A textile warehouse operator moves heavy rolls of cloth between pallets, racks and cutting lines. Today this takes a truck and two people, and the cloth is often marked. The operator needs a six-axis industrial robot arm with a gripper for fabric rolls. It must lift a roll from the floor, turn it to any attitude, stand it on end and set it down at stations all round the machine. Nothing may touch the cloth's outer face. A roll must stay held if air or power fails.

The machine works indoors inside a fence, in lint and dust, for two shifts a day. The operator's own fitters maintain it. They want few kinds of spare drive, and access to grease and cables without taking the arm apart.

The maker builds 150 a year. It has machining, gear cutting, sheet-metal, welding, painting and electrical assembly shops, and regular suppliers of castings, forgings, mouldings, heat treatment, bearings, drives and pneumatics.

| Need | Target or limit |
|---|---|
| Payload at tool face, gripper included | 400 kg |
| Roll held in any attitude | 200 kg |
| Roll length | 1,700 to 2,200 mm |
| Roll diameter | 200 to 1,200 mm |
| Core bore | 50 to 76 mm |
| Reach, base axis to wrist centre | 3,000 mm |
| Working field | full circle |
| Half turn, 400 kg hanging at full reach | 4 s |
| Repeatability | 0.5 mm |
| Mass with gripper | 4,000 kg at most |
| Supply | 400 V three-phase, 5 kW average; air at 6 bar |
| Existing floor anchors | eight M24, at (±380, ±280) and (±280, ±380) mm |
| Tool face | ISO 9409-1-200-6-M12 |
| Exchange of a worn wrist | one shift, two fitters |

## Design

**Holding a roll without touching the cloth**

Slings and suction pads touch the face, so I hold the roll by its ends. The air cylinders have a 63 mm bore and pull with 1,680 N at 6 bar. At a friction of 0.3, two jaws would carry only 1,010 N, and a 200 kg roll weighs 1,960 N. On each jaw a plug with a tapered nose therefore enters the core and carries the weight. It is 48 mm across, for the 50 mm core.

The jaw faces open to 2,430 mm and close to 1,630. With the plugs standing 80 mm proud, 2,270 mm stays free for a 2,200 mm roll. The plugs sit 705 mm below the slides, so a roll of 600 mm radius clears them by 105 mm. The jaw tips end about 56 mm below the core's axis, so a 200 mm roll can be taken from the floor. At its full width of 280 mm a jaw would cover more than half the end of such a roll, and leave a stand no room beside the core. From 203 mm above the core's axis each jaw therefore narrows to 110 mm, so that 45 mm of the roll stays free on either side.

Two racks and one pinion tie the jaws together. Without them a roll could sit 200 mm off centre and load the wrist with 390 N m. Each cylinder has a spring-applied rod lock of 3,300 N, released by air only while the jaws are told to move. The racks let both locks hold either jaw: 6,600 N against 1,960 N for a roll on end.

**What the roll asks of the wrist**

The roll's axis hangs 1,175 mm from the bend axis. A 200 kg roll gives 200 × 9.81 × 1.175 = 2,300 N m, and the gripper adds about 700. J4 and J5 are therefore rated at 3,400 N m. Each has a 23 N m motor and a total ratio of 202: 23 × 202 × 0.76 = 3,530 N m. J6 has the same motor at 110 to 1, which gives 1,920 N m through a reducer rated at 1,725.

**Keeping drives off the end of the arm**

A plain serial arm would carry the J3 drive at the elbow. That motor and reducer weigh about 276 kg and would add 276 × 9.81 × 1.12 = 3,000 N m at the shoulder. J2 already holds 960 kg beyond the elbow, or 10,500 N m, and about 12,700 with the arm and link. Its motor gives 80 × 225 × 0.8 = 14,400 N m, so the serial arm fails.

I use a parallelogram instead. Both drives sit on the shoulder axis, one on each turret cheek, and a crank and link move the forearm. The two drives are alike, which also suits the operator's spares.

The link lengths are 410, 1,120 and 1,840 mm, with the forearm 170 above the elbow. Laid straight they would reach 3,380 mm. The parallelogram must not flatten, so the controller stops it at 32°, where the reach is 3,300.

**Balancing the long forearm**

At the elbow, 400 kg and a 195 kg wrist at 1.84 m ask 10,700 N m. The forearm adds about 1,500 and the tool moment 3,400. That is more than the J3 motor gives. Grey-iron weights on the crank oppose this load through nearly all of the forearm's travel, and I estimate 9,700 N m remains at worst.

Two spring balancers also pull on the lower arm. Their stroke of 476 mm leaves room only for light springs: by estimate 1,900 N m at the rear end of travel and 660 at the front. Between upright and 53° forward they add to the load. I size J2 to hold the arm without them.

**Three shafts through one tube**

Three wrist motors of 19 kg each at the wrist would add about 1,050 N m to J3. They sit behind the elbow and drive three concentric shafts through 2 to 1 spur gears. The inner shaft is 20 mm thick and runs 1,350 mm between bearings, so it would whirl at about 1,300 rpm. J6 at 160°/s turns it at 1,470. A bronze steady bush at 880 mm breaks up that span.

The shafts end in sliding splines. With the gripper off, the wrist comes away as a unit after twelve M12 screws, and the long shafts stay in the forearm.

**A full turn with a hard stop**

The turret's dog is 48 mm thick and the sleeved stop pin 86, at 320 mm radius. A fixed pin would cost 134/320 rad, or 24° of the circle. Mine stands in a flared pocket and tips 16° either way, so the dog is caught 2° past each end of a whole turn.

The loaded arm has an inertia of about 10,000 kg m² and brings 10 kJ at 80°/s. The pin should take 19 kJ in bending, and is then renewed.

J1 has a 7 kW motor, a 74:26 gear pair and a hollow 70:1 reducer. All six reducers are bought cycloidal units with preloaded main bearings, and each comes last in its gear train, so play in the gears before it hardly reaches the joint.

**Iron, sheet and profile at 150 a year**

That volume carries patterns, so the base, turret, arms and wrist bodies are sand cast in ductile iron. Cores keep them hollow, and draft and rounded feet follow from the process. Weldments would need many joints around the bearing seats. The forearm is two castings, because our machines cannot take the whole length on end.

Pivot pins are 42CrMo4, turned and ground. The spur gears are 16MnCr5, hobbed and case-hardened. Guards and boxes are folded sheet. The gripper's frame and jaws are aluminium plate and extrusion, since its mass comes out of the payload.

**Cables and air**

The harness rises through an 80 mm tube in the first axis, with acetal liners in its mouths that leave 70 mm clear. The J1 to J3 motors have separate phase cables, which bear the twist better than thick four-core ones. A loop behind the lower arm feeds the wrist motors. One conduit slides along a rail above the forearm and hangs to the gripper. It can be reached without opening the arm.

**Assembly and service**

The order is base, J1 reducer, turret, then lower arm and crank with their reducers. The elbow and link close the parallelogram. The forearm follows with its shafts, then the wrist built on the bench, the weights, the balancers, the gripper and the harness. Gear rooms have outside grease nipples and outlets. The encoder batteries have their own cover, so they can be changed with the power on. Only the encoders need it: the cabinet, which is not modelled, has a lockable switch that cuts the motor and brake lines. The fitter locks it off first, since he stands within the arm's reach.

**Check against the brief**

- Payload 400 kg: met by calculation. J2 needs 12,700 N m and J3 9,700; both reducers are rated at 14,000 and both motors give 14,400. J2's margin is only about a tenth, so its load is to be measured on the first machine. The load's centre must stay within 0.86 m of the bend axis, measured level.
- Roll of 200 kg in any attitude: met for torque, 3,000 of 3,400 N m; the clearance between large rolls and the arm is to be tested.
- Roll length, diameter and core: met at the jaws. A 76 mm core hangs 14 mm low on its plug.
- Cloth untouched: met in the jaws, but missed for a roll set down on end, until a stand is worked out that holds it without touching the outer face.
- Held on failure: met by calculation for a roll at rest. A power failure also brakes the arm, which loads the locks more, so they are to be tested in such a stop.
- Reach: met, 3,300 mm.
- Full circle: met, ±180°.
- Half turn: to be tested. At a mean 12,000 N m I expect 3.4 s. That is above the J1 reducer's rated 8,800 N m, so its short-time capacity must be confirmed.
- Repeatability: to be tested.
- Mass: met by calculation. The specified mass is 3,250 kg; my tally of the pieces is nearer 3,580, also within the limit. The first machine will be weighed.
- Supply: 400 V and 6 bar met; the 5 kW average is to be tested.
- Anchors and tool face: met for size and place. The flange's rim is turned to the standard's 250 mm. Foot holes of 25 mm would leave only 0.5 mm round an M24, so they are 28 and leave 2. The anchors' places must still be checked before delivery. Their strength isn't shown: a stop can tilt the arm with 64,000 N m, so the operator must give their grade and hold in the floor, and the pull on each be worked out.
- Wrist exchange in a shift: to be tested.
- Lint, dust and two shifts a day: not shown. The gripper's racks and pinion run uncovered and need a guard or wipers, and the life of reducers and bearings must be calculated.
- Few kinds of spare drive: three of motor and five of reducer serve six joints. The operator has yet to say whether that is few enough.
- Access to grease and cables: met for grease, with nipples and outlets outside. How cables are renewed through the first axis must still be worked out.

Weak spots:
- A roll on end has a jaw under it, so it can be set down only on a raised station with a gap for that jaw. A 200 mm roll 2,200 mm tall tips at about 5°, so each such station needs a slotted stand that holds the roll before the jaws let go; how it does so without touching the cloth's outer face must still be worked out. The model that follows doesn't have this stand. The stand and sound castings hold up the design's release.
- The balancers help little.
- Full motor torque holds only to half speed, so heavy lifts at long reach run slower.
- The conduit winds round the wrist, and three quarters of a J6 turn bends it tightly at its clamp. Short turns in one direction add up, so J6's software range, now a whole turn either way, must be cut to less than three quarters of a turn. J4's range is as wide and winds the conduit too, so it must be limited along with J6's.
- The long gripper can meet the cable rail in some wrist poses, and the wrist has software limits only. The controller must bar these poses, and their bounds in J4, J5 and J6 have to be mapped before the first machine runs.
- Small voids are likely in the forearm nose and the wrist trunnion. The first castings will be cut open there. Both places carry the roll, so the foundry must add feeders or chills until the cuts show sound iron.

design.py (build123d, millimetres) builds the pieces and their assembly, and ends with product, the parts list, where each made piece names the folder of its shop programs. Part 1 of 6:

FILE: design.py
"""Six-axis parallel-link robot, long forearm, 400 kg, with a clamp gripper for fabric rolls."""
import math
from functools import cache
from typing import NamedTuple

from build123d import *


# ---------------------------------------------------------------- axes
SHOULDER_X, SHOULDER_Z = 410, 1180
ARM_LENGTH, CRANK_LENGTH = 1120, 490
ELBOW_RISE, FOREARM_REACH, FLANGE_REACH = 170, 1840, 300
ARM_LEAN, TOOL_TURN = 3, 5
NEAR, FAR = -1, 1
SIDES = (NEAR, FAR)

SHOULDER = Pos(SHOULDER_X, 0, SHOULDER_Z)
ARM = SHOULDER * Rot(0, ARM_LEAN, 0)
LINK = SHOULDER * Pos(-CRANK_LENGTH, 0, 0) * Rot(0, ARM_LEAN, 0)
ELBOW = Pos((ARM * Pos(0, 0, ARM_LENGTH)).position)
FOREARM = ELBOW * Pos(0, 0, ELBOW_RISE)
WRIST = FOREARM * Pos(FOREARM_REACH, 0, 0)
TOOL = WRIST * Pos(0, 0, -FLANGE_REACH) * Rot(0, 0, TOOL_TURN)

# ---------------------------------------------------------------- house standards
DRAFT = 1.5
LEAD_IN = 0.8
FILED_EDGE = 0.25  # broken by hand, where no cutter reaches
PLAY = 0.04  # off the diameter of a spigot
TIGHT = 0.02  # on the diameter of a press fit
HOUSED, JOURNAL = 0.03, 0.015  # off the seat of a bearing's outer ring, and on the seat of its inner ring
SHRUNK = 0.05  # on the diameter of a hub that goes on warm, and carries its torque by its grip
BACKLASH = 0.15
PITCH = {3: 0.5, 4: 0.7, 5: 0.8, 6: 1, 8: 1.25, 10: 1.5, 12: 1.75, 16: 2, 20: 2.5, 24: 3}
TAP_DRILL = {3: 2.5, 4: 3.3, 5: 4.2, 6: 5, 8: 6.8, 10: 8.5, 12: 10.2, 16: 14, 20: 17.5, 24: 21}
CLEAR = {3: 3.4, 4: 4.5, 5: 5.5, 6: 6.6, 8: 9, 10: 11, 12: 13.5, 16: 17.5, 20: 22, 24: 26}
CAP_HEAD = {3: (5.5, 2.5), 4: (7, 3), 5: (8.5, 4), 6: (10, 5), 8: (13, 6), 10: (16, 8), 12: (18, 10), 16: (24, 14), 20: (30, 17)}
KEYS = {24: (8, 3), 35: (10, 3), 42: (12, 3), 110: (12, 3)}  # shaft: width of its key, and how far the key stands out
CENTRE = ((0, 0),)
ON_FLOOR = (Align.CENTER, Align.CENTER, Align.MIN)


def up(z, x=0, y=0):
    return Plane((x, y, z), (1, 0, 0), (0, 0, 1))


def down(z, x=0, y=0):
    return Plane((x, y, z), (1, 0, 0), (0, 0, -1))


def side(way, out, x=0, z=0):
    return Plane((x, way * out, z), (1, 0, 0), (0, way, 0))


def front(x, y=0, z=0):
    return Plane((x, y, z), (0, 1, 0), (1, 0, 0))


def rear(x, y=0, z=0):
    return Plane((x, y, z), (0, 1, 0), (-1, 0, 0))


def polar(radius, angle):
    return radius * math.cos(math.radians(angle)), radius * math.sin(math.radians(angle))


def ring(count, circle, start=None):
    start = 180 / count if start is None else start
    return tuple(polar(circle / 2, start + 360 * k / count) for k in range(count))


def grid(across, along):
    return tuple((u, v) for u in across for v in along)


def pair(half):
    return (-half, half)


class Holes(NamedTuple):
    """Like holes that enter a face. kind: drilled, tapped, reamed or bored; sink: a counterbore's diameter and depth; fine: the pitch of a fine thread."""
    plane: Plane
    spots: tuple
    d: float
    depth: float
    kind: str = "drilled"
    through: bool = False
    sink: tuple = (0, 0)
    fine: float = 0

    def seats(self, lift=0):
        return [self.plane.location * Pos(u, v, lift) for u, v in self.spots]

    @property
    def pitch(self):
        return self.fine or PITCH.get(self.d, 0)

    @property
    def drill_size(self):
        if self.kind == "tapped":
            return self.d - self.fine if self.fine else TAP_DRILL[self.d]
        return round(self.d - (0.2 if self.d < 13 else 0.5), 1) if self.kind == "reamed" else self.d

    @property
    def drill_depth(self):
        return self.depth + {"tapped": 3 * self.pitch, "reamed": 2}.get(self.kind, 0)


def tapped(plane, spots, size, depth, through=False, fine=0):
    return Holes(plane, spots, size, depth, "tapped", through, fine=fine)


def drain(plane, spot, wall):
    """The outlet of a grease room, open while it is filled."""
    return tapped(plane, (spot,), 10, wall, True, fine=1)


def clearance(plane, spots, size, depth, sink=0):
    return Holes(plane, spots, CLEAR[size], depth, "drilled", True, (CAP_HEAD[size][0] + 2, sink) if sink else (0, 0))


def plain(plane, spots, d, depth):
    return Holes(plane, spots, d, depth, "drilled", True)


def reamed(plane, spots, d, depth, through=False):
    return Holes(plane, spots, d, depth, "reamed", through)


def bored(plane, d, depth, through=False, spots=CENTRE):
    return Holes(plane, spots, d, depth, "bored", through)


def bearing_seat(plane, bearing):
    return bored(plane, bearing[1] - HOUSED, bearing[2])


def cage_relief(seat, d):
    """The shoulder behind a tapered bearing's cup, bored to the catalogue's abutment so that the cage runs free."""
    return plain(seat.plane.offset(-seat.depth), CENTRE, d, 5.5)


def gauge_hole(plane):
    """One of two holes on either side of a joint; a gauge with two pins enters both at that joint's mastering angle only"""
    return reamed(plane, CENTRE, 6, 8)


def outline(*corners):
    """A face through corners (u, v) or (u, v, radius)."""
    area = sum(a[0] * b[1] - a[1] * b[0] for a, b in zip(corners, corners[1:] + corners[:1]))
    with BuildSketch() as sketch:
        Polygon(*[c[:2] for c in (corners if area > 0 else corners[::-1])], align=None)
        for u, v, radius in (c for c in corners if len(c) > 2):
            fillet(sketch.vertices().sort_by_distance((u, v, 0))[0], radius)
    return sketch.sketch.face()


def oblong(width, height, radius, u=0, v=0):
    return outline(*[(u + i * width / 2, v + j * height / 2, radius) for i, j in ((-1, -1), (1, -1), (1, 1), (-1, 1))])


def disc(d, u=0, v=0):
    return Face(Wire.make_circle(d / 2, Plane((u, v, 0))))


def spun(*corners, on=Plane.XY):
    """A body of revolution through (radius, height) about the normal of a plane."""
    with BuildPart() as body:
        revolve(Plane.XZ * outline(*corners), Axis.Z)
    return on * body.part


def rod(d, start, end, on=Plane.XY):
    return Solid.make_cylinder(d / 2, end - start, on.offset(start))


def slab(face, start, end, on=Plane.XY):
    return Solid.extrude(on.offset(start) * face, on.z_dir * (end - start))


def drafted(face, parting, above, below=0, edge=0):
    """A cast prism that narrows both ways from the parting plane, its outer edges rounded."""
    with BuildPart() as body:
        for height, way in ((above, 1), (below, -1)):
            if height:
                with BuildPart(mode=Mode.PRIVATE) as half:
                    extrude(face, height, taper=DRAFT)
                    if edge:
                        fillet(half.edges().group_by(Axis.Z)[-1], edge)
                add(half.part if way > 0 else half.part.mirror(Plane.XY))
    return parting * body.part


def cut(*bodies):
    add(list(bodies), mode=Mode.SUBTRACT)


def blend(radius, body):
    """Adds a boss or rib to a casting, with a fillet round its foot."""
    add(body)
    fillet(edges(Select.NEW), radius)


def drill(*patterns):
    """Cuts hole patterns into the part that is being built."""
    for holes in patterns:
        r, depth = holes.d / 2, holes.depth
        wall = [(r, 0.5)]
        if holes.kind == "bored":
            wall = [(r + LEAD_IN, 0.5), (r + LEAD_IN, 0), (r, -LEAD_IN)]
        if holes.sink[0]:
            wall = [(holes.sink[0] / 2, 0.5), (holes.sink[0] / 2, -holes.sink[1]), (r, -holes.sink[1])]
        if holes.through:
            wall += [(r, -depth - 0.5), (0, -depth - 0.5)]
        elif holes.kind == "bored":
            wall += [(r, -depth), (0, -depth)]
        else:
            core = holes.drill_size / 2 if holes.d - holes.drill_size > 0.3 else r
            wall += [(r, -depth), (core, -depth)] if core < r else []
            wall += [(core, -holes.drill_depth), (0, -holes.drill_depth - 0.6 * core)]
        tool = spun((0, 0.5), *wall)
        cut(*[seat * tool for seat in holes.seats()])


def stepped(start, *steps, edge=LEAD_IN):
    """The (radius, height) line of a turned surface from its (diameter, end) steps. Edges are broken; a bore takes a negative edge."""
    line, z = [], start
    for k, (d, end) in enumerate(steps):
        proud = [j in (-1, len(steps)) or (d - steps[j][0]) * edge > 4 * edge * edge for j in (k - 1, k + 1)]
        line += [(d / 2 - edge, z), (d / 2, z + abs(edge))] if proud[0] and edge else [(d / 2, z)]
        line += [(d / 2, end - abs(edge)), (d / 2 - edge, end)] if proud[1] and edge else [(d / 2, end)]
        z = end
    return tuple(line)


def bore(start, *steps):
    return stepped(start, *steps, edge=-0.5)


class Round(NamedTuple):
    """The half section of a turned piece: its outer line and its bore, both rising along Z."""
    outer: tuple
    inner: tuple = ()

    def section(self):
        return Plane.XZ * outline(*self.outer, *(self.inner or ((0, self.outer[0][1]), (0, self.outer[-1][1])))[::-1])


def key_bar(shaft, start, end, room=0):
    """A parallel key on a shaft, toward +X; with room, its keyway in the hub."""
    width, proud = KEYS[shaft]
    return Solid.make_box(proud + room + 4, width, end - start, Plane((shaft / 2 - 4, -width / 2, start)))


class Tray(NamedTuple):
    """Folded sheet: a floor on z = 0 with outer sizes length by width, and walls of given heights at +X, -X, +Y or -Y."""
    length: float
    width: float
    gauge: float
    walls: dict
    notch: float = 0  # a square one, in the middle of the free edge of the wall at +X

    def floor(self):
        back = {way: 2 * self.gauge * (way in self.walls) for way in ("-X", "+X", "-Y", "+Y")}
        return (-self.length / 2 + back["-X"], self.length / 2 - back["+X"], -self.width / 2 + back["-Y"], self.width / 2 - back["+Y"])

    def span(self, way):
        other = "Y" if way[1] == "X" else "X"
        low, high = self.floor()[2:] if other == "Y" else self.floor()[:2]
        return low + 0.5 * ("-" + other in self.walls), high - 0.5 * ("+" + other in self.walls)


def fold(tray):
    """Adds a tray to the part that is being built; the inner bend radius is one gauge."""
    t, (x0, x1, y0, y1) = tray.gauge, tray.floor()
    extrude(outline((x0, y0), (x1, y0), (x1, y1), (x0, y1)), t)
    for way, height in tray.walls.items():
        sign, (low, high) = int(way[0] + "1"), tray.span(way)
        edge = (tray.length if way[1] == "X" else tray.width) / 2
        leg = outline(*[(sign * u, *rest) for u, *rest in ((edge - 3 * t, 0), (edge, 0, 2 * t), (edge, height), (edge - t, height), (edge - t, t, t), (edge - 3 * t, t))])
        add(slab(leg, -high, -low, Plane.XZ) if way[1] == "X" else slab(leg, low, high, Plane.YZ))
    if tray.notch:
        cut(slab(Face.make_rect(tray.notch, 2 * tray.notch), -t, 0, front(tray.length / 2, 0, tray.walls["+X"])))


# ---------------------------------------------------------------- standard parts
@cache
def make_screw(size, length):
    head, key = CAP_HEAD[size]
    with BuildPart() as screw:
        revolve(Round(((size / 2 - 0.6, -length), (size / 2, 0.6 - length), (size / 2, 0), (head / 2, 0), (head / 2, 0.9 * size), (0.44 * head, size))).section())
        with BuildSketch(up(size)):
            RegularPolygon(key / 2, 6, major_radius=False)
        extrude(amount=-0.55 * size, mode=Mode.SUBTRACT)
    return screw.part


def make_plug():
    with BuildPart() as screw:
        revolve(Round(stepped(-8, (10, 0), edge=0.5)).section())
        with BuildSketch():
            RegularPolygon(2.5, 6, major_radius=False)
        extrude(amount=-5, mode=Mode.SUBTRACT)
    return screw.part


HUB_DOWEL = (6, 16)  # ISO 8735: driven flush with its hub, and drawn out by its thread
PULL_THREAD = tapped(up(HUB_DOWEL[1]), CENTRE, 4, 6)


def dowel_holes(across, z, depth, through=True):
    """Four radial holes, reamed through hub and shaft together, for the driven dowels that lock them without play."""
    return [reamed(Plane(Rot(0, 0, 90 * k) * front(across / 2, 0, z).location), CENTRE, HUB_DOWEL[0] - TIGHT / 2, depth, through) for k in range(4)]


@cache
def make_pin(d, start, end):
    with BuildPart() as pin:
        revolve(Round(stepped(start, (d, end), edge=d / 10)).section())
    return pin.part


def make_hub_dowel():
    with BuildPart() as pin:
        add(make_pin(HUB_DOWEL[0], 0, HUB_DOWEL[1]))
        drill(PULL_THREAD)
    return pin.part


@cache
def make_ring(inside, outside, width):
    """A washer, a spacer or one ring of a bearing."""
    with BuildPart() as washer:
        with BuildSketch():
            Circle(outside / 2)
            Circle(inside / 2, mode=Mode.SUBTRACT)
        extrude(amount=width)
    return washer.part


def make_wave_washer(inside, outside, gauge, height):
    """Three waves, between z = 0 and its height."""
    with BuildPart() as washer:
        for k in range(12):
            ends = [Rot(0, 0, 30 * j) * Plane.XZ.location * Pos(outside / 2, gauge / 2 + (height - gauge) * (j % 4 > 1)) for j in (k, k + 1)]
            loft([end * Face.make_rect(2 * (outside - inside), gauge) for end in ends], ruled=True)
        add(make_ring(inside, outside, height), mode=Mode.INTERSECT)
    return washer.part


def race(inside, outside, width, play=0):
    """The line between a bearing's rings; rolling elements, seals and Nilos rings go with the inner one"""
    land, track = (inside + share * (outside - inside) + play for share in (0.4, 0.7))
    return stepped(0, (land, (width - 2 * play) / 4), (track, (3 * width + 2 * play) / 4), (land, width), edge=0)


def make_inner_ring(inside, outside, width):
    with BuildPart() as inner:
        revolve(Round(race(inside, outside, width), bore(0, (inside, width))).section())
    return inner.part


def make_outer_ring(inside, outside, width):
    with BuildPart() as outer:
        revolve(Round(stepped(0, (outside, width), edge=0.5), race(inside, outside, width, PLAY)).section())
    return outer.part


def make_roller_ring(inside, outside, width, outer):
    """One ring of a cylindrical roller bearing, which floats along its axis; the rollers go with the outer one"""
    track = inside + 0.3 * (outside - inside)
    with BuildPart() as race_ring:
        revolve(Round(stepped(0, (outside if outer else track, width), edge=0.5), bore(0, (track + PLAY if outer else inside, width))).section())
    return race_ring.part


@cache
def make_nut(size, flats, height):
    with BuildPart() as nut:
        with BuildSketch():
            RegularPolygon(flats / 2, 6, major_radius=False)
            Circle(size / 2, mode=Mode.SUBTRACT)
        extrude(amount=height)
    return nut.part


def make_locking_nut():
    with BuildPart() as nut:
        add(make_nut(6, 10, 5.2))
        add(make_ring(6, 9, 7))
    return nut.part


CLINCH_HOLE = 6.4


@cache
def make_clinch_nut():
    with BuildPart() as nut:
        revolve(Round(stepped(-0.9, (CLINCH_HOLE, 0), (8.7, 2), edge=0), stepped(-0.9, (5, 2), edge=0)).section())
    return nut.part


CORD, GROOVE_DEPTH, GROOVE_WIDTH = 3, 2.3, 4


@cache
def make_o_ring(inside):
    with BuildPart() as seal:
        Torus((inside + CORD) / 2, CORD / 2)
    return seal.part


def seal_groove(inside, face):
    middle = inside + CORD
    return face.offset(-GROOVE_DEPTH) * make_ring(middle - GROOVE_WIDTH, middle + GROOVE_WIDTH, GROOVE_DEPTH)


@cache
def make_grease_nipple():
    with BuildPart() as nipple:
        revolve(Round(((3, -5), (3, 4), (2.3, 7), (3.25, 9), (2, 11))).section())
        with BuildSketch():
            RegularPolygon(4.5, 6, major_radius=False)
        extrude(amount=3)
    return nipple.part


class Clamp(NamedTuple):
    """A split plastic cable clamp on z = 0; the cable runs along X."""
    bore: float
    group: int
    riser: float = 0

    @property
    def pitch(self):
        return CLAMP_GROUPS[self.group][0]

    @property
    def height(self):
        return CLAMP_GROUPS[self.group][2] + self.riser

    @property
    def middle(self):
        return (self.height + self.riser) / 2

    @property
    def screw(self):
        return 5 * math.ceil((self.height + 1) / 5)

    @property
    def screw_holes(self):
        return clearance(up(self.height), grid((0,), pair(self.pitch / 2)), 6, self.height, self.height + CLAMP_REACH - self.screw)

    def holes(self, plane, depth=12, through=False):
        return tapped(plane, grid((0,), pair(self.pitch / 2)), 6, depth, through)

    def bolt_holes(self, plane, gauge):
        return clearance(plane, self.holes(plane).spots, 6, gauge)


CLAMP_GROUPS = {1: (20, 37, 27), 2: (26, 42, 33), 3: (33, 50, 36), 4: (40, 59, 42), 5: (52, 71, 58), 6: (66, 86, 66)}  # DIN 3015-1: screw pitch, length, height
TRUNK_CLAMP, ARM_CLAMP, CONDUIT_CLAMP, HOSE_CLAMP, BEAM_CLAMP = Clamp(44.5, 6), Clamp(28, 4), Clamp(23, 3, 15), Clamp(15, 2), Clamp(10, 1)
CHEEK_CLAMP, TUBE_CLAMP = Clamp(35, 5), Clamp(40, 5)
CLAMP_WIDTH, CLAMP_REACH = 30, 11


@cache
def make_clamp(clamp):
    with BuildPart() as block:
        extrude(oblong(CLAMP_WIDTH, CLAMP_GROUPS[clamp.group][1], 4), clamp.height)
        cut(rod(clamp.bore, -CLAMP_WIDTH, CLAMP_WIDTH, front(0, 0, clamp.middle)))
        drill(clamp.screw_holes)
    return block.part


# ---------------------------------------------------------------- servo motors: flange on z = 0, shaft toward -Z
class Servo(NamedTuple):
    square: float
    pilot: float
    circle: float
    screw: int
    shaft: float
    shaft_length: float
    rotor: float
    flange: float
    stack: float
    brake: float
    cap: float
    seal: float
    socket: float
    shaft_screw: int

    @property
    def spots(self):
        return ring(4, self.circle)

    @property
    def power_socket(self):
        return side(NEAR, self.square / 2 + 18, 0, (self.stack + self.brake) / 2 - 5)

    @property
    def encoder_socket(self):
        return side(NEAR, self.rotor / 2 + 18, 0, (self.brake + self.cap) / 2)


MAIN_SERVO = Servo(180, 114.3, 200, 12, 35, 79, 110, 20, 220, 280, 325, 118, 40, 12)
SHOULDER_SERVO = Servo(220, 200, 235, 12, 42, 79, 135, 20, 220, 280, 325, 204, 40, 12)
WRIST_SERVO = Servo(142, 130, 165, 10, 24, 70, 90, 14, 175, 222, 255, 132, 26, 8)
SHAFT_SHOULDER = 10


def servo_shell(servo):
    half, flat = servo.square / 2 - 2, min(0.21 * servo.square, 42)
    return outline(*[(i * u, j * v, 6) for i, j in ((1, 1), (-1, 1), (-1, -1), (1, -1)) for u, v in ((half, flat), (flat, half))[::i * j]])


@cache
def make_stator(servo):
    with BuildPart() as stator:
        extrude(oblong(servo.square, servo.square, 14), servo.flange)
        extrude(servo_shell(servo), servo.stack)
        add(spun((0, 0), (servo.pilot / 2 - PLAY / 2, 0), (servo.pilot / 2 - PLAY / 2, -4), (servo.pilot / 2 - 1, -5), (0, -5)))
        cut(rod(servo.rotor + 2, 25, servo.stack - 12), rod(servo.shaft + 10 + PLAY, -6, servo.stack), seal_groove(servo.seal, down(0)))
        drill(clearance(up(servo.flange), servo.spots, servo.screw, servo.flange))
    return stator.part


@cache
def make_brake(servo):
    with BuildPart() as brake:
        extrude(up(servo.stack) * servo_shell(servo), servo.brake - servo.stack)
        chamfer(brake.edges().group_by(Axis.Z)[-1], 3)
        add(rod(servo.socket, -22, 0, servo.power_socket))
        cut(rod(servo.rotor + 2, servo.stack, servo.stack + 12), rod(servo.shaft + 11, servo.stack, servo.brake))
    return brake.part


@cache
def make_encoder(servo):
    with BuildPart() as encoder:
        revolve(Round(((servo.rotor / 2, servo.brake), (servo.rotor / 2 - 2, servo.cap, 6))).section())
        add(rod(19, -24, 0, servo.encoder_socket))
        cut(rod(servo.rotor - 20, servo.brake, servo.cap - 12))
    return encoder.part


def shaft_tap(servo):
    return tapped(down(-servo.shaft_length), CENTRE, servo.shaft_screw, 2.5 * servo.shaft_screw)


@cache
def make_rotor(servo):
    """Shaft with its key, magnet drum, brake disc and code disc."""
    journal = servo.shaft + 10
    with BuildPart() as rotor:
        revolve(Round(stepped(-servo.shaft_length, (servo.shaft, -SHAFT_SHOULDER), (journal, 26), (servo.rotor, servo.stack - 13), (journal, servo.stack + 1),
                              (servo.rotor, servo.stack + 11), (journal, servo.brake + 6), (servo.rotor - 26, servo.brake + 10))).section())
        add(key_bar(servo.shaft, 4 - servo.shaft_length, -SHAFT_SHOULDER - 6))
        drill(shaft_tap(servo))
    return rotor.part


# ---------------------------------------------------------------- cycloidal reducers: mounting face on z = 0, output toward +Z
class Reducer(NamedTuple):
    pilot: float
    outside: float
    flange: tuple
    body: tuple
    carrier: float
    faces: tuple
    carrier_bore: tuple
    case_spots: tuple
    case_screw: int
    output_spots: tuple
    output_screw: int
    input: Round
    ratio: float
    output_seal: float
    port: tuple = ()  # a grease port through the case

    @property
    def seal(self):
        return self.pilot + 3

    @property
    def seal_face(self):
        return up(0) if self.flange[0] else down(0)

    @property
    def output_taps(self):
        return tapped(up(self.faces[1]), self.output_spots, self.output_screw, 2 * self.output_screw)


TUBE_D, TUBE_SEAL_Z = 88, 46  # the cable tube ends in an O-ring in the carrier of the first axis
TUBE_GLAND = ((92, TUBE_SEAL_Z - 12), (TUBE_D + 0.2, TUBE_SEAL_Z - GROOVE_WIDTH / 2), (TUBE_D + 2 * GROOVE_DEPTH, TUBE_SEAL_Z + GROOVE_WIDTH / 2), (TUBE_D + 0.2, 60))
J1_PIN_ANGLE = 7.5  # the pilot centres the turret, and one diamond pin clocks it
J1_RING, J1_PORT_Z = ring(24, 250, J1_PIN_ANGLE), 46
J1_DOWEL_SPOTS = J1_RING[:1]
J1_REDUCER = Reducer(460, 550, (0, 35), (-35, 135), 360, (-30, 155), (*TUBE_GLAND, (110 + PLAY, 155)), ring(24, 505), 16, J1_RING[1:], 16,
                     Round(stepped(60.5, (110, 200), (120, 230), (110, 260)), bore(60.5, (96, 260))), 70, 290, (drain(front(230, 0, J1_PORT_Z), (0, 0), 51),))
SHOULDER_REDUCER = Reducer(370, 440, (-110, 0), (-116, 150), 320, (-85, 165), ((60 + PLAY, -39), (42, 165)), ring(16, 405), 16, ring(18, 260), 16,
                           Round(stepped(-125, (60, -40), (40, 70))), 225, 290)
SHOULDER_CARRIER_HOLES = clearance(down(SHOULDER_REDUCER.faces[0]), SHOULDER_REDUCER.output_spots, 16, SHOULDER_REDUCER.faces[1] - SHOULDER_REDUCER.faces[0], 80)
J4_SOCKET = (-74, -40)  # the splined mouth of its input
J4_REDUCER = Reducer(226, 280, (0, 105), (-10, 105), 200, (15, 115), ((70 + PLAY, 40 - PLAY), (81, 60 + PLAY), (70 + PLAY, 101), (58, 115)), ring(12, 254), 12, ring(14, 165), 12,
                     Round(stepped(J4_SOCKET[0], (96, -32), (70, 40), (80, 60), (70, 100)), bore(J4_SOCKET[0], (72, J4_SOCKET[1]), (60, 100))), 101, 185, (tapped(front(140, 0, 70), CENTRE, 6, 41, True),))
J5_REDUCER = Reducer(240, 294, (0, 25), (-48, 45), 200, (-43, 60), ((45 + PLAY, -PLAY), (57, 20 + PLAY), (45 + PLAY, 60)), ring(16, 268), 10, ring(14, 165), 12,
                     Round(stepped(-75, (35 + JOURNAL, -53), (45, 0), (56, 20), (45, 50))), 101, 60, (drain(front(120, 0, 35), (0, 0), 21),))
J6_REDUCER = Reducer(188, 238, (0, 22), (-30, 44), 160, (-26, 54), ((30 + PLAY, -PLAY), (41, 16 + PLAY), (30 + PLAY, 54)), ring(12, 215), 10, ring(12, 100), 12,
                     Round(stepped(-52, (20 + SHRUNK, -27), (30, 0), (40, 16), (30, 46))), 55, 60, (drain(front(94, 0, 33), (0, 0), 15),))
J4_CASE_TAPS = tapped(down(0), J4_REDUCER.case_spots, 12, 26)


def main_bearings(unit, play=0):
    """The carrier's outer line, with the two angular-contact races that hold it in the case."""
    first, second, d = unit.faces[0] + 8, unit.body[1] - 24, unit.carrier - PLAY + play
    return ((d, first - play), (d + 14, first + 16 + play), (d, second - play), (d + 14, second + 16 + play))


@cache
def make_reducer_case(unit):
    steps = [(unit.pilot - PLAY, unit.flange[0]), (unit.outside, unit.flange[1])] + [(unit.pilot - PLAY, unit.body[1])] * (unit.body[1] > unit.flange[1])
    with BuildPart() as case:
        revolve(Round(stepped(unit.body[0], *steps), stepped(unit.body[0], *main_bearings(unit, PLAY), (unit.carrier, unit.body[1]), edge=0)).section())
        cut(seal_groove(unit.seal, unit.seal_face))
        if unit is SHOULDER_REDUCER:
            cut(seal_groove(unit.seal, down(unit.flange[0])))
        drill(J4_CASE_TAPS if unit is J4_REDUCER else clearance(up(unit.flange[1]), unit.case_spots, unit.case_screw, unit.flange[1] - unit.flange[0]), *unit.port)
    return case.part


@cache
def make_reducer_carrier(unit):
    low, high = unit.faces
    with BuildPart() as carrier:
        revolve(Round(stepped(low, *main_bearings(unit), (unit.carrier - PLAY, high)), bore(low, *unit.carrier_bore)).section())
        cut(seal_groove(unit.output_seal, up(high)))
        if unit is J1_REDUCER:
            drill(reamed(up(high), J1_DOWEL_SPOTS, 16, 28))
        if unit is SHOULDER_REDUCER:
            drill(SHOULDER_CARRIER_HOLES)
        else:
            drill(clearance(up(high), unit.output_spots, unit.output_screw, high - low) if unit is J4_REDUCER else unit.output_taps)
    return carrier.part


@cache
def make_reducer_input(unit):
    start, end = unit.input.outer[0][1], unit.input.outer[-1][1]
    with BuildPart() as shaft:
        revolve(unit.input.section())
        if unit is J1_REDUCER:
            add(key_bar(110, end - 28, end - 2))
        if unit is SHOULDER_REDUCER:
            cut(rod(SHOULDER_SERVO.shaft, start, start + 72), key_bar(SHOULDER_SERVO.shaft, start, start + 72, 0.3))
            drill(clearance(up(end), CENTRE, SHOULDER_SERVO.shaft_screw, end - start))
        if unit is J4_REDUCER:
            cut(slab(outline(*spline_socket(OUTER_SPLINE)), *J4_SOCKET))
        if unit is J5_REDUCER:
            drill(*dowel_holes(LARGE_MITRE.bore, MITRE_DOWEL_Z - J5_FACE, 6, through=False))
        if unit is J6_REDUCER:
            drill(cross_hole(20, SIDE_GEAR_CENTRES + MITRE_PIN_Z - J6_FACE))
    return shaft.part


# ---------------------------------------------------------------- gears
def half_tooth(module, teeth, radius, backlash=BACKLASH):
    """Half the angle that an involute tooth of 20 degrees spans at a radius."""
    pressure = math.radians(20)
    roll = math.acos(min(module * teeth / 2 * math.cos(pressure) / radius, 1))
    return (math.pi * module / 2 - backlash) / (module * teeth) + math.tan(pressure) - pressure - math.tan(roll) + roll


class Gear(NamedTuple):
    module: float
    teeth: int
    face: tuple
    bore: float
    hub: float
    ends: tuple

    @property
    def tip(self):
        return self.module * (self.teeth + 2)

    def blank(self, stock=0):
        steps = [(self.hub, self.face[0])] * (self.ends[0] < self.face[0]) + [(self.tip, self.face[1])] + [(self.hub, self.ends[1])] * (self.ends[1] > self.face[1])
        return Round(stepped(self.ends[0], *steps, edge=0.5), bore(self.ends[0], (self.bore - stock, self.ends[1])))


def tooth_gaps(gear):
    """The gaps of a spur gear; a tooth stands on +X."""
    root, tip = gear.module * (gear.teeth / 2 - 1.25), gear.tip / 2 + 0.6
    radii = [root + (tip - root) * k / 5 for k in range(6)]
    flank = [(r, 180 / gear.teeth - math.degrees(half_tooth(gear.module, gear.teeth, r))) for r in radii]
    left, right = [polar(r, a) for r, a in flank], [polar(r, -a) for r, a in flank]
    with BuildSketch() as gap:
        with BuildLine():
            Spline(*right)
            Line(right[-1], left[-1])
            Spline(*left[::-1])
            Line(left[0], right[0])
        make_face()
    cutter = slab(gap.sketch.face(), *gear.face)
    return [Rot(0, 0, (k + 0.5) * 360 / gear.teeth) * cutter for k in range(gear.teeth)]


def keyed_gear(gear):
    with BuildPart() as wheel:
        revolve(gear.blank().section())
        cut(*tooth_gaps(gear))
        cut(key_bar(round(gear.bore), *gear.ends, 0.3))
    return wheel.part


def pinned_gear(gear, holes):
    with BuildPart() as wheel:
        revolve(gear.blank().section())
        drill(*holes)
        cut(*tooth_gaps(gear))
    return wheel.part


def in_mesh(wheel, pinion, toward):
    """How far a pinion is turned to mesh with a wheel from which it lies in the direction toward."""
    return toward + 180 - 180 / pinion.teeth + toward * wheel.teeth / pinion.teeth


def cross_hole(across, z):
    return reamed(front(across / 2, 0, z), CENTRE, 6, across, True)


def hub_holes(hub, shaft, z):
    return dowel_holes(hub, z, (hub - shaft) / 2 + 1)


def spline_socket(spline):
    """The corners of the broach for a sliding involute spline, with 0.06 of play on its flanks."""
    minor, major = spline.module * (spline.teeth / 2 - 1) - 0.1, spline.tip / 2 + 0.15
    flank = [(r, math.degrees(half_tooth(spline.module, spline.teeth, r, BACKLASH - 0.06))) for r in (minor + (major - minor) * k / 3 for k in range(4))]
    return [polar(r, 360 * k / spline.teeth + way * a) for k in range(spline.teeth) for way in (-1, 1) for r, a in flank[::-way]]


class Mitre(NamedTuple):
    """A catalogue mitre gear: apex at the origin, hub toward +Z, a gap on +X."""
    module: float
    teeth: int
    width: float
    bore: float
    hub: float
    recess: float
    floor: float
    back: float


LARGE_MITRE, SMALL_MITRE = Mitre(4, 22, 16, 35, 59, 40, 50, 72), Mitre(3, 20, 12, 20, 36, 30, 23, 48)
MITRE_PIN_Z, MITRE_DOWEL_Z = 41, 62
# The small mitre gears are shrunk on, and grip with 260 N m against a peak of 98 N m, so that their pins only back them up.
SPRING_PIN = 6.08
MITRE_HOLES = hub_holes(LARGE_MITRE.hub, LARGE_MITRE.bore, MITRE_DOWEL_Z)


@cache
def make_mitre(gear):
    m, cone = gear.module, gear.module * gear.teeth / math.sqrt(2)
    toe = 1 - gear.width / cone
    on_cone = lambda height, share=1: ((cone + height) * share / math.sqrt(2), (cone - height) * share / math.sqrt(2))
    virtual = gear.teeth * math.sqrt(2)
    flank = [polar(cone + h * m, math.degrees(math.pi / virtual - half_tooth(m, virtual, cone + h * m, 0.2))) for h in (-1.25, -0.6, 0, 0.6, 1.2)]
    gap = [Vector(on_cone(u - cone)[0], way * v, on_cone(u - cone)[1]) for way in (1, -1) for u, v in flank[::way]]
    cutter = Solid.make_loft([Wire.make_polygon([p * share for p in gap]) for share in (toe - 0.03, 1.05)], True)
    nose, heel = on_cone(-1.5 * m, toe), on_cone(-2 * m)
    hollow = [(gear.bore / 2, gear.floor), (gear.recess / 2, gear.floor), (gear.recess / 2, nose[1])] if gear.floor > nose[1] else [(gear.bore / 2, nose[1])]
    with BuildPart() as wheel:
        revolve(Plane.XZ * outline(*hollow, nose, on_cone(m, toe), on_cone(m), heel, (gear.hub / 2, heel[1]), (gear.hub / 2, gear.back), (gear.bore / 2, gear.back)))
        cut(*[Rot(0, 0, 360 * k / gear.teeth) * cutter for k in range(gear.teeth)])
        drill(*(MITRE_HOLES if gear is LARGE_MITRE else [cross_hole(gear.hub, MITRE_PIN_Z)]))
    return wheel.part


# ---------------------------------------------------------------- base
FOOT_SQUARE, FOOT_HEIGHT, BASE_TOP, CELLAR_MOUTH = 860, 42, 378, 792
DECK_TOP, DECK_UNDER, DECK_PAD = 195, 160, 564
BASE_DRUM = ((0, 30), (424, 30), (424, FOOT_HEIGHT - 1), (415, FOOT_HEIGHT + 10, 10), (409, 272, 10), (396, 286, 8), (393, BASE_TOP), (0, BASE_TOP))
INLET_BACK, INLET_WIDTH, INLET_HEIGHT = -560, 380, 250
INLET_FACE = Plane((INLET_BACK + 130 * math.tan(math.radians(DRAFT)), 0, 130), (0, -1, 0), (-math.cos(math.radians(DRAFT)), 0, math.sin(math.radians(DRAFT))))
INLET_WINDOW = (290, 170)
INLET_TAPS = tapped(INLET_FACE, grid((-155, 0, 155), pair(96)), 6, 12)
ANCHOR_HOLES = plain(up(FOOT_HEIGHT), grid(pair(380), pair(280)) + grid(pair(280), pair(380)), 28, FOOT_HEIGHT)  # 2 mm of room round each M24
BASE_BORE = bored(up(DECK_TOP), J1_REDUCER.pilot, DECK_TOP - DECK_UNDER, True)
BASE_TAPS = tapped(up(DECK_TOP), J1_REDUCER.case_spots, 16, DECK_TOP - DECK_UNDER, True)
BASE_CLAMP = down(108, -272)
BASE_CLAMP_TAPS = TRUNK_CLAMP.holes(BASE_CLAMP, 15)
BASE_RIBS = (-30, 30, 90, 150, 210)
# The stop of J1 is a pin that stands in a pocket and tips to either side, so that the turret's dog is caught 2 degrees past each end of a whole turn
# A blow bears on the pocket's two lips, and bends the pin, which is then renewed: it yields at 190 kN, and takes 19 kJ before the dog could pass; the loaded arm at full speed brings 10 kJ.
STOP_RADIUS, STOP_PIVOT_Z, STOP_TILT, STOP_PLAY = 320, 108, 16, 1.6
STOP_PIN, STOP_SLEEVE, STOP_PIVOT = (70, -86, 330), (69, 86, 70), (16, 140)
STOP_BOSS_WIDTH, STOP_BOSS_FACE, STOP_BOSS_UNDER, WELL_FLOOR = 190, 262, 30, DECK_TOP - 8
STOP_PIN_HOLE = plain(front(STOP_PIN[0] / 2), CENTRE, STOP_PIVOT[0] + 0.5, STOP_PIN[0])
STOP_PIVOT_HOLE = reamed(side(NEAR, 414, 0, STOP_PIVOT_Z), CENTRE, STOP_PIVOT[0] - HOUSED, 414 - STOP_BOSS_FACE, True)
DRAIN_PIPE = (14, 190)  # leads the old grease of J1 out through the wall
DRAIN_PIPE_HOLE = plain(side(FAR, 411, 0, DECK_TOP + J1_PORT_Z), CENTRE, DRAIN_PIPE[0] + 2, 39)
DRAIN_PIPE_TAP = tapped(up(DRAIN_PIPE[1]), CENTRE, 10, 10, fine=1)
BASE_GAUGE = gauge_hole(rear(-394, 0, 355))


def base_skin():
    with BuildPart() as skin:
        add(drafted(oblong(FOOT_SQUARE, FOOT_SQUARE, 110), up(0), FOOT_HEIGHT, edge=4))
        add(spun(*BASE_DRUM))
        blend(12, drafted(oblong(300, INLET_WIDTH, 20, INLET_BACK + 150), up(0), INLET_HEIGHT, edge=10))
    return skin.part


def stop_pocket():
    """A slot with round ends, which flare above and below the pivot at the angle at which the stop pin lies against them."""
    tilt = math.radians(STOP_TILT)
    with BuildPart() as pocket:
        for z in (STOP_BOSS_UNDER - 1, STOP_PIVOT_Z, DECK_TOP):
            span = 2 * abs(z - STOP_PIVOT_Z)
            with BuildSketch(up(z, 0, -STOP_RADIUS)):
                SlotOverall(span * math.tan(tilt) + STOP_PIN[0] / math.cos(tilt), STOP_PIN[0] + STOP_PLAY + span * math.tan(math.radians(DRAFT / 2)))
        loft(ruled=True)
    return pocket.part


def base_well():
    return spun((0, DECK_TOP), (DECK_PAD / 2, DECK_TOP), (DECK_PAD / 2 + 8, WELL_FLOOR), (372, WELL_FLOOR, 14), (378, BASE_TOP + 10), (0, BASE_TOP + 10))


def base_cellar():
    """The ribbed room under the deck, through which the harness runs, and the stop's pocket in its boss."""
    with BuildPart() as room:
        add(spun((0, -10), (CELLAR_MOUTH / 2, -10), (CELLAR_MOUTH / 2, 0), (390, DECK_UNDER, 14), (0, DECK_UNDER)))
        cut(*[Rot(0, 0, angle) * drafted(oblong(170, 22, 8, 345), down(DECK_UNDER + 1), 120) for angle in BASE_RIBS])
        cut(drafted(oblong(36, 96, 8, BASE_CLAMP.origin.X), down(DECK_UNDER + 1), DECK_UNDER + 1 - BASE_CLAMP.origin.Z))
        cut(slab(oblong(STOP_BOSS_WIDTH, 200, 50, 0, -STOP_BOSS_FACE - 100), STOP_BOSS_UNDER, DECK_UNDER + 1))
        add(stop_pocket())
    return room.part


def base_inlet():
    with BuildPart() as room:
        add(slab(oblong(*INLET_WINDOW, 20), -30, 0, INLET_FACE))
        add(slab(oblong(INLET_WIDTH - 44, 208, 16, 0, 126), INLET_BACK + 28, -412, Plane.YZ))
        add(slab(oblong(260, 124, 16, 0, 88), -420, -350, Plane.YZ))
    return room.part


def make_base():
    with BuildPart() as base:
        add(base_skin())
        cut(base_well(), base_cellar())
        cut(base_inlet())
        drill(BASE_BORE, BASE_TAPS, ANCHOR_HOLES, INLET_TAPS, BASE_CLAMP_TAPS, STOP_PIVOT_HOLE, DRAIN_PIPE_HOLE, BASE_GAUGE)
    return base.part


def make_stop_pin():
    with BuildPart() as pin:
        extrude(up(STOP_PIN[1]) * disc(STOP_PIN[0]), STOP_PIN[2] - STOP_PIN[1])
        chamfer(pin.edges().filter_by(GeomType.CIRCLE), FILED_EDGE)
        drill(STOP_PIN_HOLE)
    return pin.part


def make_drain_pipe():
    with BuildPart() as pipe:
        revolve(Round(stepped(-10, (10, 0), DRAIN_PIPE, edge=0.5), stepped(-10, (6, DRAIN_PIPE[1]), edge=0)).section())
        add(up(DRAIN_PIPE[1] - 8) * make_nut(DRAIN_PIPE[0] - 2, 17, 8))
        drill(DRAIN_PIPE_TAP)
    return pipe.part


# ---------------------------------------------------------------- turret
TURRET_FOOT, CARRIER_TOP, GEAR_FLOOR, COVER_SEAT = 342, DECK_TOP + J1_REDUCER.faces[1], 388, 484
TABLE = ((0, 384), (446, 384), (452, 390), (452, 410), (443, 416), (443, 424), (460, 432, 4), (460, 460, 6), (400, 468), (0, 478))
CHEEK_IN, CHEEK_CREASE, CHEEK_OUT, CHEEK_FACE, CHEEK_WALL = 180, 232, 300, 305, 17
CHEEK_EDGE = ((-350, 450, 20), (-29, 962, 400), (290, 1425, 190), (706, 1425, 52), (672, 1180, 300), (672, 850, 380), (565, 610, 300), (380, 450, 20))
CHEEK_FLAT = ((-12, 450, 20), (153, 962, 400), (300, 1412, 150), (698, 1412, 44), (636, 1180, 300), (575, 890, 300), (410, 635, 300), (280, 450, 20))
CHEEK_ROOM_EDGE = ((-285, 492, 12), (-5, 950, 200), (300, 1390, 170), (590, 1390, 20), (650, 1200, 100), (650, 855, 300), (548, 628, 200), (392, 492, 12))
CHEEK_ROOM_FLAT = ((-20, 492, 12), (135, 950, 200), (305, 1385, 140), (585, 1385, 20), (625, 1200, 100), (568, 885, 240), (415, 645, 200), (305, 492, 12))
CHEEK_PANEL = ((28, 500, 16), (160, 905, 16), (555, 905, 16), (290, 500, 16))
PANEL_DEPTH = 8
TURRET_GAP = ((-520, 474), (372, 474, 30), (548, 628, 280), (652, 855, 200), (652, 950), (760, 950), (760, 1500), (-520, 1500))
SHOULDER_BOSS = 456
EYE_X, EYE_Z, EYE_BOSS = 245, 185, 76  # the balancers' lower pivot, from the shoulder axis
HATCH_X, HATCH_Z, HATCH_SIZE, HATCH_FACE = 185, 635, (224, 164), 326
LIFT_PAD = ((-90, 464, 14), (280, 464, 14), (280, 570, 14), (10, 570, 14), (10, 610, 14), (-54, 610, 14), (-90, 570, 14))
LIFT_FACE = 320
J1_CENTRES = 150
J1_COVER_SPOTS = tuple(polar(157, a) for a in (60, 110, 157, 203, 250, 300)) + grid((245,), pair(40))
TURRET_PILOT = bored(down(TURRET_FOOT), J1_REDUCER.carrier, CARRIER_TOP - TURRET_FOOT)
# 23 screws on spot faces, at 120 kN each, grip with 51,000 N m; the arm's tilt adds 23 kN to the outermost, and 47 kN in a stop.
TURRET_BOLTS = clearance(up(GEAR_FLOOR), J1_REDUCER.output_spots, 16, GEAR_FLOOR - CARRIER_TOP, 3)
TURRET_DOWELS = reamed(up(GEAR_FLOOR), J1_DOWEL_SPOTS, 16, GEAR_FLOOR - CARRIER_TOP, True)
J1_COVER_TAPS = tapped(up(COVER_SEAT), J1_COVER_SPOTS, 8, 16)
COVER_PIN_ANGLES = (180, 85)  # a round pin in line with the gears sets their centres, and a diamond pin keeps the cover from turning
J1_COVER_DOWELS = reamed(up(COVER_SEAT), tuple(polar(157, a) for a in COVER_PIN_ANGLES), 8, 12)
CHEEK_FLOAT = 0.6  # the far seat is this much wider: the crank bearing centres the J3 reducer before its screws are tightened
CHEEK_BORES = [bored(side(s, CHEEK_FACE, SHOULDER_X, SHOULDER_Z), SHOULDER_REDUCER.pilot + CHEEK_FLOAT * (s == FAR), 34, True) for s in SIDES]
CHEEK_TAPS = [tapped(b.plane, SHOULDER_REDUCER.case_spots, 16, b.depth, True) for b in CHEEK_BORES]
EYE_BORES = [bored(side(s, CHEEK_FACE, SHOULDER_X + EYE_X, SHOULDER_Z + EYE_Z), 30, 26) for s in SIDES]
EYE_TAPS = [tapped(b.plane.offset(-b.depth), CENTRE, 12, 22) for b in EYE_BORES]
HATCHES = [side(s, HATCH_FACE, HATCH_X, HATCH_Z) for s in SIDES]
HATCH_TAPS = [tapped(plane, grid(pair(98), pair(68)), 6, 15) for plane in HATCHES]
LIFT_TAPS = [tapped(side(s, LIFT_FACE), tuple((x, -s * z) for x, z in ((-58, 503), (-58, 553), (-22, 533), (-22, 583), (205, 515), (250, 515))), 16, 20) for s in SIDES]
# The stops of J2 and J3: two dogs on each hub meet a sleeved bar between the cheeks, 2 degrees past each end of the range. A blow at speed bends the bar, which is then renewed
J2_RANGE, J3_RANGE, OVERRUN = (-64, 90), (-30, 130), 2
BAR_RADIUS, BAR_ANGLE, BAR_D, BAR_PLAY, BAR_LENGTH, BUFFER_D = 258, 290, 50, 0.2, 510, 80
BAR_FACE = side(FAR, CHEEK_OUT, SHOULDER_X + polar(BAR_RADIUS, BAR_ANGLE)[0], SHOULDER_Z + polar(BAR_RADIUS, BAR_ANGLE)[1])
BAR_HOLE = plain(BAR_FACE, CENTRE, BAR_D, BAR_LENGTH + 2)
BAR_TAP = tapped(up(0), CENTRE, 8, 16)
KEEPER_EDGE, KEEPER_GAUGE, KEEPER_SPOTS = ((-22, -16, 10), (62, -16, 10), (62, 30, 10), (-22, 30, 10)), 5, grid((46,), (-3, 17))
KEEPER_TAPS = tapped(BAR_FACE, KEEPER_SPOTS, 8, 14)
KEEPER_HOLES = clearance(up(KEEPER_GAUGE), CENTRE + KEEPER_SPOTS, 8, KEEPER_GAUGE)
J1_DOG, J1_DOG_THICK = ((240, 450), (240, 386), (435, 386), (435, 450)), 48  # a rib under the table, from hub to rim
TURRET_GAUGES = [gauge_hole(side(FAR, 452, 0, 400)), *[gauge_hole(front(673, s * 196, 1100)) for s in SIDES]]
# The seats of the two cable clamps on the far cheek look to the open rear, so that drill, tap, gauge and key pass the near cheek
TRUNK_SEAT_ANGLE, LOOP_SEAT_ANGLE, CLAMP_SEAT_THICK = 245, 185, 20
TURRET_CLAMP = Plane((94, CHEEK_IN, 1000), (0, 0, 1), (*polar(1, TRUNK_SEAT_ANGLE), 0))
LOOP_CLAMP = Plane((269, 143.5, 940), (0, 0, 1), (*polar(1, LOOP_SEAT_ANGLE), 0))
TURRET_CLAMP_TAPS = [TRUNK_CLAMP.holes(TURRET_CLAMP), CHEEK_CLAMP.holes(LOOP_CLAMP)]


def gear_room_plan(wall):
    with BuildSketch() as plan:
        Circle(143 + wall)
        add(oblong(170 + 2 * wall, 124 + 2 * wall, 30 + wall, J1_CENTRES - 5))
    return plan.sketch.face()


def turret_skin():
    with BuildPart() as half:
        add(drafted(grown(outline(*CHEEK_EDGE), 5), Plane.XZ, CHEEK_CREASE))
        loft([half.faces().sort_by(Axis.Y)[0], side(NEAR, CHEEK_OUT) * outline(*CHEEK_FLAT)], ruled=True)
        extrude(side(NEAR, CHEEK_OUT) * outline(*CHEEK_PANEL), -PANEL_DEPTH, taper=45, mode=Mode.SUBTRACT)
        blend(3, drafted(disc(SHOULDER_BOSS + 4, SHOULDER_X, SHOULDER_Z), side(NEAR, 220), CHEEK_FACE - 220))
        blend(4, drafted(disc(EYE_BOSS, SHOULDER_X + EYE_X, SHOULDER_Z + EYE_Z), side(NEAR, 220), CHEEK_FACE - 220))
        blend(5, drafted(outline(*LIFT_PAD), side(NEAR, 240), LIFT_FACE - 240, edge=6))
        add(drafted(oblong(HATCH_SIZE[0] + 6, HATCH_SIZE[1] + 6, 14, HATCH_X, HATCH_Z), side(NEAR, 280), HATCH_FACE - 280))
    with BuildPart() as skin:
        add(half.part)
        mirror(about=Plane.XZ)
        add(spun(*TABLE))
        add(drafted(outline((380, 455), (562, 478, 12), (562, 660), (380, 660)), Plane.XZ, 27, 27))
    return skin.part


def grown(face, by):
    return Face(face.outer_wire().offset_2d(by))


def turret_gap(stock=0):
    """The room between the cheeks, with the seats of the gear cover and the cable clamps left standing; the trunk's seat is half sunk, to clear the crank."""
    with BuildPart() as gap:
        add(slab(outline(*TURRET_GAP), -CHEEK_IN, CHEEK_IN, Plane.XZ))
        cut(slab(gear_room_plan(25), 460, COVER_SEAT + stock))
        cut(slab(oblong(36, 84, 5, 0, 6), -CLAMP_SEAT_THICK, 0, LOOP_CLAMP), slab(oblong(44, 96, 8), -CLAMP_SEAT_THICK - 5, 0, TURRET_CLAMP))
        add(slab(oblong(36, 92, 5), 0, CLAMP_SEAT_THICK + 5, TURRET_CLAMP))
    return gap.part


def cheek_room():
    """The hollow of the near cheek, open through a window to the inside and a hatch to the outside."""
    with BuildPart() as room:
        loft([side(NEAR, a) * outline(*edge) for a, edge in ((CHEEK_IN + CHEEK_WALL, CHEEK_ROOM_EDGE), (CHEEK_CREASE - 10, CHEEK_ROOM_EDGE), (CHEEK_OUT - PANEL_DEPTH - CHEEK_WALL, CHEEK_ROOM_FLAT))], ruled=True)
        cut(rod(SHOULDER_BOSS + 2, 0, CHEEK_OUT, side(NEAR, 0, SHOULDER_X, SHOULDER_Z)))
        add(room.solids().sort_by(SortBy.VOLUME)[-1], mode=Mode.REPLACE)
        add(slab(oblong(170, 110, 24, HATCH_X, HATCH_Z), 250, HATCH_FACE, Plane.XZ))
        add(slab(oblong(280, 190, 50, 130, 630), CHEEK_IN - 1, 210, Plane.XZ))
    return room.part


def cheek_rooms():
    """The hollows of both cheeks; in the far one a pad backs the trunk's seat."""
    backing = slab(oblong(120, 56, 8, -45), 0, 2 * CHEEK_WALL, side(FAR, CHEEK_IN, TURRET_CLAMP.origin.X, TURRET_CLAMP.origin.Z))
    return [cheek_room(), cheek_room().mirror(Plane.XZ) - backing]


def table_room():
    """The ring-shaped room under the table."""
    with BuildPart() as room:
        add(spun((100, 330), (430, 330), (430, 446, 14), (100, 446)))
        cut(turret_hub())
    return room.part


def turret_hub():
    with BuildPart() as hub:
        add(spun((0, TURRET_FOOT), (188, TURRET_FOOT), (188, 380), (168, 400), (168, 450), (0, 450)))
        add(slab(gear_room_plan(20), 366, 450))
        add(slab(outline(*J1_DOG), -J1_DOG_THICK / 2, J1_DOG_THICK / 2, Plane.XZ))
    return hub.part


def gear_room():
    return slab(gear_room_plan(0), GEAR_FLOOR, COVER_SEAT + 10) + rod(140, TURRET_FOOT - 10, GEAR_FLOOR + 5)


def reducer_relief():
    """The room round both reducers, and the pockets behind the balancer lugs."""
    reach = CHEEK_FACE - CHEEK_BORES[0].depth
    return [rod(SHOULDER_BOSS - 30, -reach, reach, side(NEAR, 0, SHOULDER_X, SHOULDER_Z)), slab(outline((520, 1404, 8), (682, 1404, 26), (655, 1230, 8), (592, 1338, 150)), -246, 246, Plane.XZ)]


def make_turret():
    with BuildPart() as turret:
        add(turret_skin())
        cut(table_room(), turret_gap())
        add(turret_hub())
        cut(*cheek_rooms(), gear_room(), *reducer_relief())
        drill(TURRET_PILOT, TURRET_BOLTS, J1_COVER_TAPS, J1_COVER_DOWELS, *CHEEK_BORES, *CHEEK_TAPS, *EYE_BORES, *EYE_TAPS, *HATCH_TAPS, *LIFT_TAPS)
        drill(*TURRET_CLAMP_TAPS, TURRET_DOWELS, BAR_HOLE, KEEPER_TAPS, *TURRET_GAUGES)
    return turret.part


# ---------------------------------------------------------------- first axis drive
J1_COVER_THICK = 20
J1_MOTOR_Z = COVER_SEAT + J1_COVER_THICK
J1_PINION = Gear(3, 26, (0, 36), MAIN_SERVO.shaft - TIGHT, 56, (0, MAIN_SERVO.shaft_length - SHAFT_SHOULDER))
J1_GEAR = Gear(3, 74, (0, 30), 110 - TIGHT, 0, (0, 30))
J1_GEAR_Z = J1_MOTOR_Z - MAIN_SERVO.shaft_length

# A liner in each mouth of the cable tube keeps the cables off the steel. Its barb snaps into a groove behind its seat, and holds it when the cold shrinks it
TUBE_START, TUBE_END, TUBE_BORE = -270, 8, 80
LINER_SEAT, LINER_LENGTH, LINER_BARB, BARB_START, BARB_ROOM = 81, 60, 0.4, 52, 0.25
TUBE_SEATS = stepped(TUBE_START + 3, (LINER_SEAT, TUBE_START + LINER_LENGTH), (TUBE_BORE, TUBE_END - LINER_LENGTH), (LINER_SEAT, TUBE_END - 4), edge=0)
CABLE_TUBE = Round(stepped(TUBE_START, (TUBE_D, -J1_COVER_THICK), (90 - PLAY, 0), (116, TUBE_END)), ((42, TUBE_START), *TUBE_SEATS, (43, TUBE_END)))
TUBE_GROOVES = [(LINER_SEAT + 2 * (LINER_BARB + BARB_ROOM), *sorted(mouth + way * z for z in (BARB_START - BARB_ROOM, LINER_LENGTH))) for mouth, way in ((TUBE_START, 1), (TUBE_END, -1))]
TUBE_LINER = Round((*stepped(-6, (86, 0)), *stepped(0, (LINER_SEAT + 2 * LINER_BARB, BARB_START + 2), edge=0), (TUBE_BORE / 2 - 0.5, LINER_LENGTH)),
                   ((41, -6), (37, -3), (35, 2), (35, BARB_START), (36, LINER_LENGTH - 3), (38.5, LINER_LENGTH)))
LINER_NECK = (LINER_SEAT - 0.2, 0, BARB_START)
TUBE_SPOTS = ring(4, 104)
J1_COVER_BORES = [bored(up(J1_COVER_THICK), 90, J1_COVER_THICK, True), bored(up(J1_COVER_THICK, J1_CENTRES), MAIN_SERVO.pilot, J1_COVER_THICK, True)]
J1_NIPPLE = tapped(up(J1_COVER_THICK), ((-70, -90),), 6, J1_COVER_THICK, True)
J1_DRAIN = drain(up(J1_COVER_THICK), (-70, 90), J1_COVER_THICK)  # vents the gear room; the old grease leaves by the drain pipe
J1_COVER_HOLES = [clearance(up(J1_COVER_THICK), J1_COVER_SPOTS, 8, J1_COVER_THICK, 9), reamed(up(J1_COVER_THICK), J1_COVER_DOWELS.spots, 8, J1_COVER_THICK, True),
                  tapped(up(J1_COVER_THICK, J1_CENTRES), MAIN_SERVO.spots, 12, J1_COVER_THICK, True), tapped(up(J1_COVER_THICK), TUBE_SPOTS, 5, 10), J1_NIPPLE, J1_DRAIN]
CABLE_TUBE_HOLES = clearance(up(8), TUBE_SPOTS, 5, 8)


def make_diamond_pin(d, shank, head):
    """The round shank is pressed in on one side of the joint face; the head, on the other, bears along X only."""
    with BuildPart() as pin:
        extrude(disc(d + HOUSED), shank)
        with BuildSketch():
            Circle(d / 2)
            Polygon((0.7 * d, 0), (0, 0.4 * d), (-0.7 * d, 0), (0, -0.4 * d), align=None, mode=Mode.INTERSECT)
        extrude(amount=head)
    return pin.part


def make_j1_gear_cover():
    with BuildPart() as cover:
        extrude(gear_room_plan(28), J1_COVER_THICK)
        drill(*J1_COVER_BORES, *J1_COVER_HOLES)
    return cover.part


def make_j1_pinion():
    return keyed_gear(J1_PINION)


def make_j1_centre_gear():
    return keyed_gear(J1_GEAR)


def make_tube_liner():
    with BuildPart() as liner:
        revolve(TUBE_LINER.section())
        cut(make_ring(LINER_NECK[0], TUBE_D, BARB_START))
    return liner.part


def make_cable_tube():
    with BuildPart() as tube:
        revolve(CABLE_TUBE.section())
        cut(*[rod(*groove) for groove in TUBE_GROOVES])
        drill(CABLE_TUBE_HOLES)
    return tube.part


# ---------------------------------------------------------------- shoulder drives
MOTOR_FLANGE_THICK = 25
MOTOR_FLANGE_SEAT = CHEEK_FACE - SHOULDER_REDUCER.flange[0]
MOTOR_FACE = MOTOR_FLANGE_SEAT + MOTOR_FLANGE_THICK
HUB_FACE, HUB_PILOT = 148, 8
HOOD = Tray(346, 140, 3, {"-X": 110, "+X": 110, "-Y": 90})
HOOD_TOP, HOOD_SPACER, HOOD_SCREW_Z, HOOD_SCREW_X = 205, 20, 135, 80
MOTOR_FLANGE_BORES = [bored(down(0), SHOULDER_REDUCER.pilot, 6.5), bored(down(6.5), SHOULDER_SERVO.pilot, MOTOR_FLANGE_THICK - 6.5, True)]
HOOD_TAPS = tapped(down(6.5), grid(pair(HOOD_SCREW_X), (-HOOD_SCREW_Z,)), 8, MOTOR_FLANGE_THICK - 6.5, True)
SHOULDER_NIPPLE = tapped(down(6.5), ((140, 60),), 6, MOTOR_FLANGE_THICK - 6.5, True)
SHOULDER_DRAIN = drain(up(MOTOR_FLANGE_THICK), (-60, -150), MOTOR_FLANGE_THICK - 6.5)
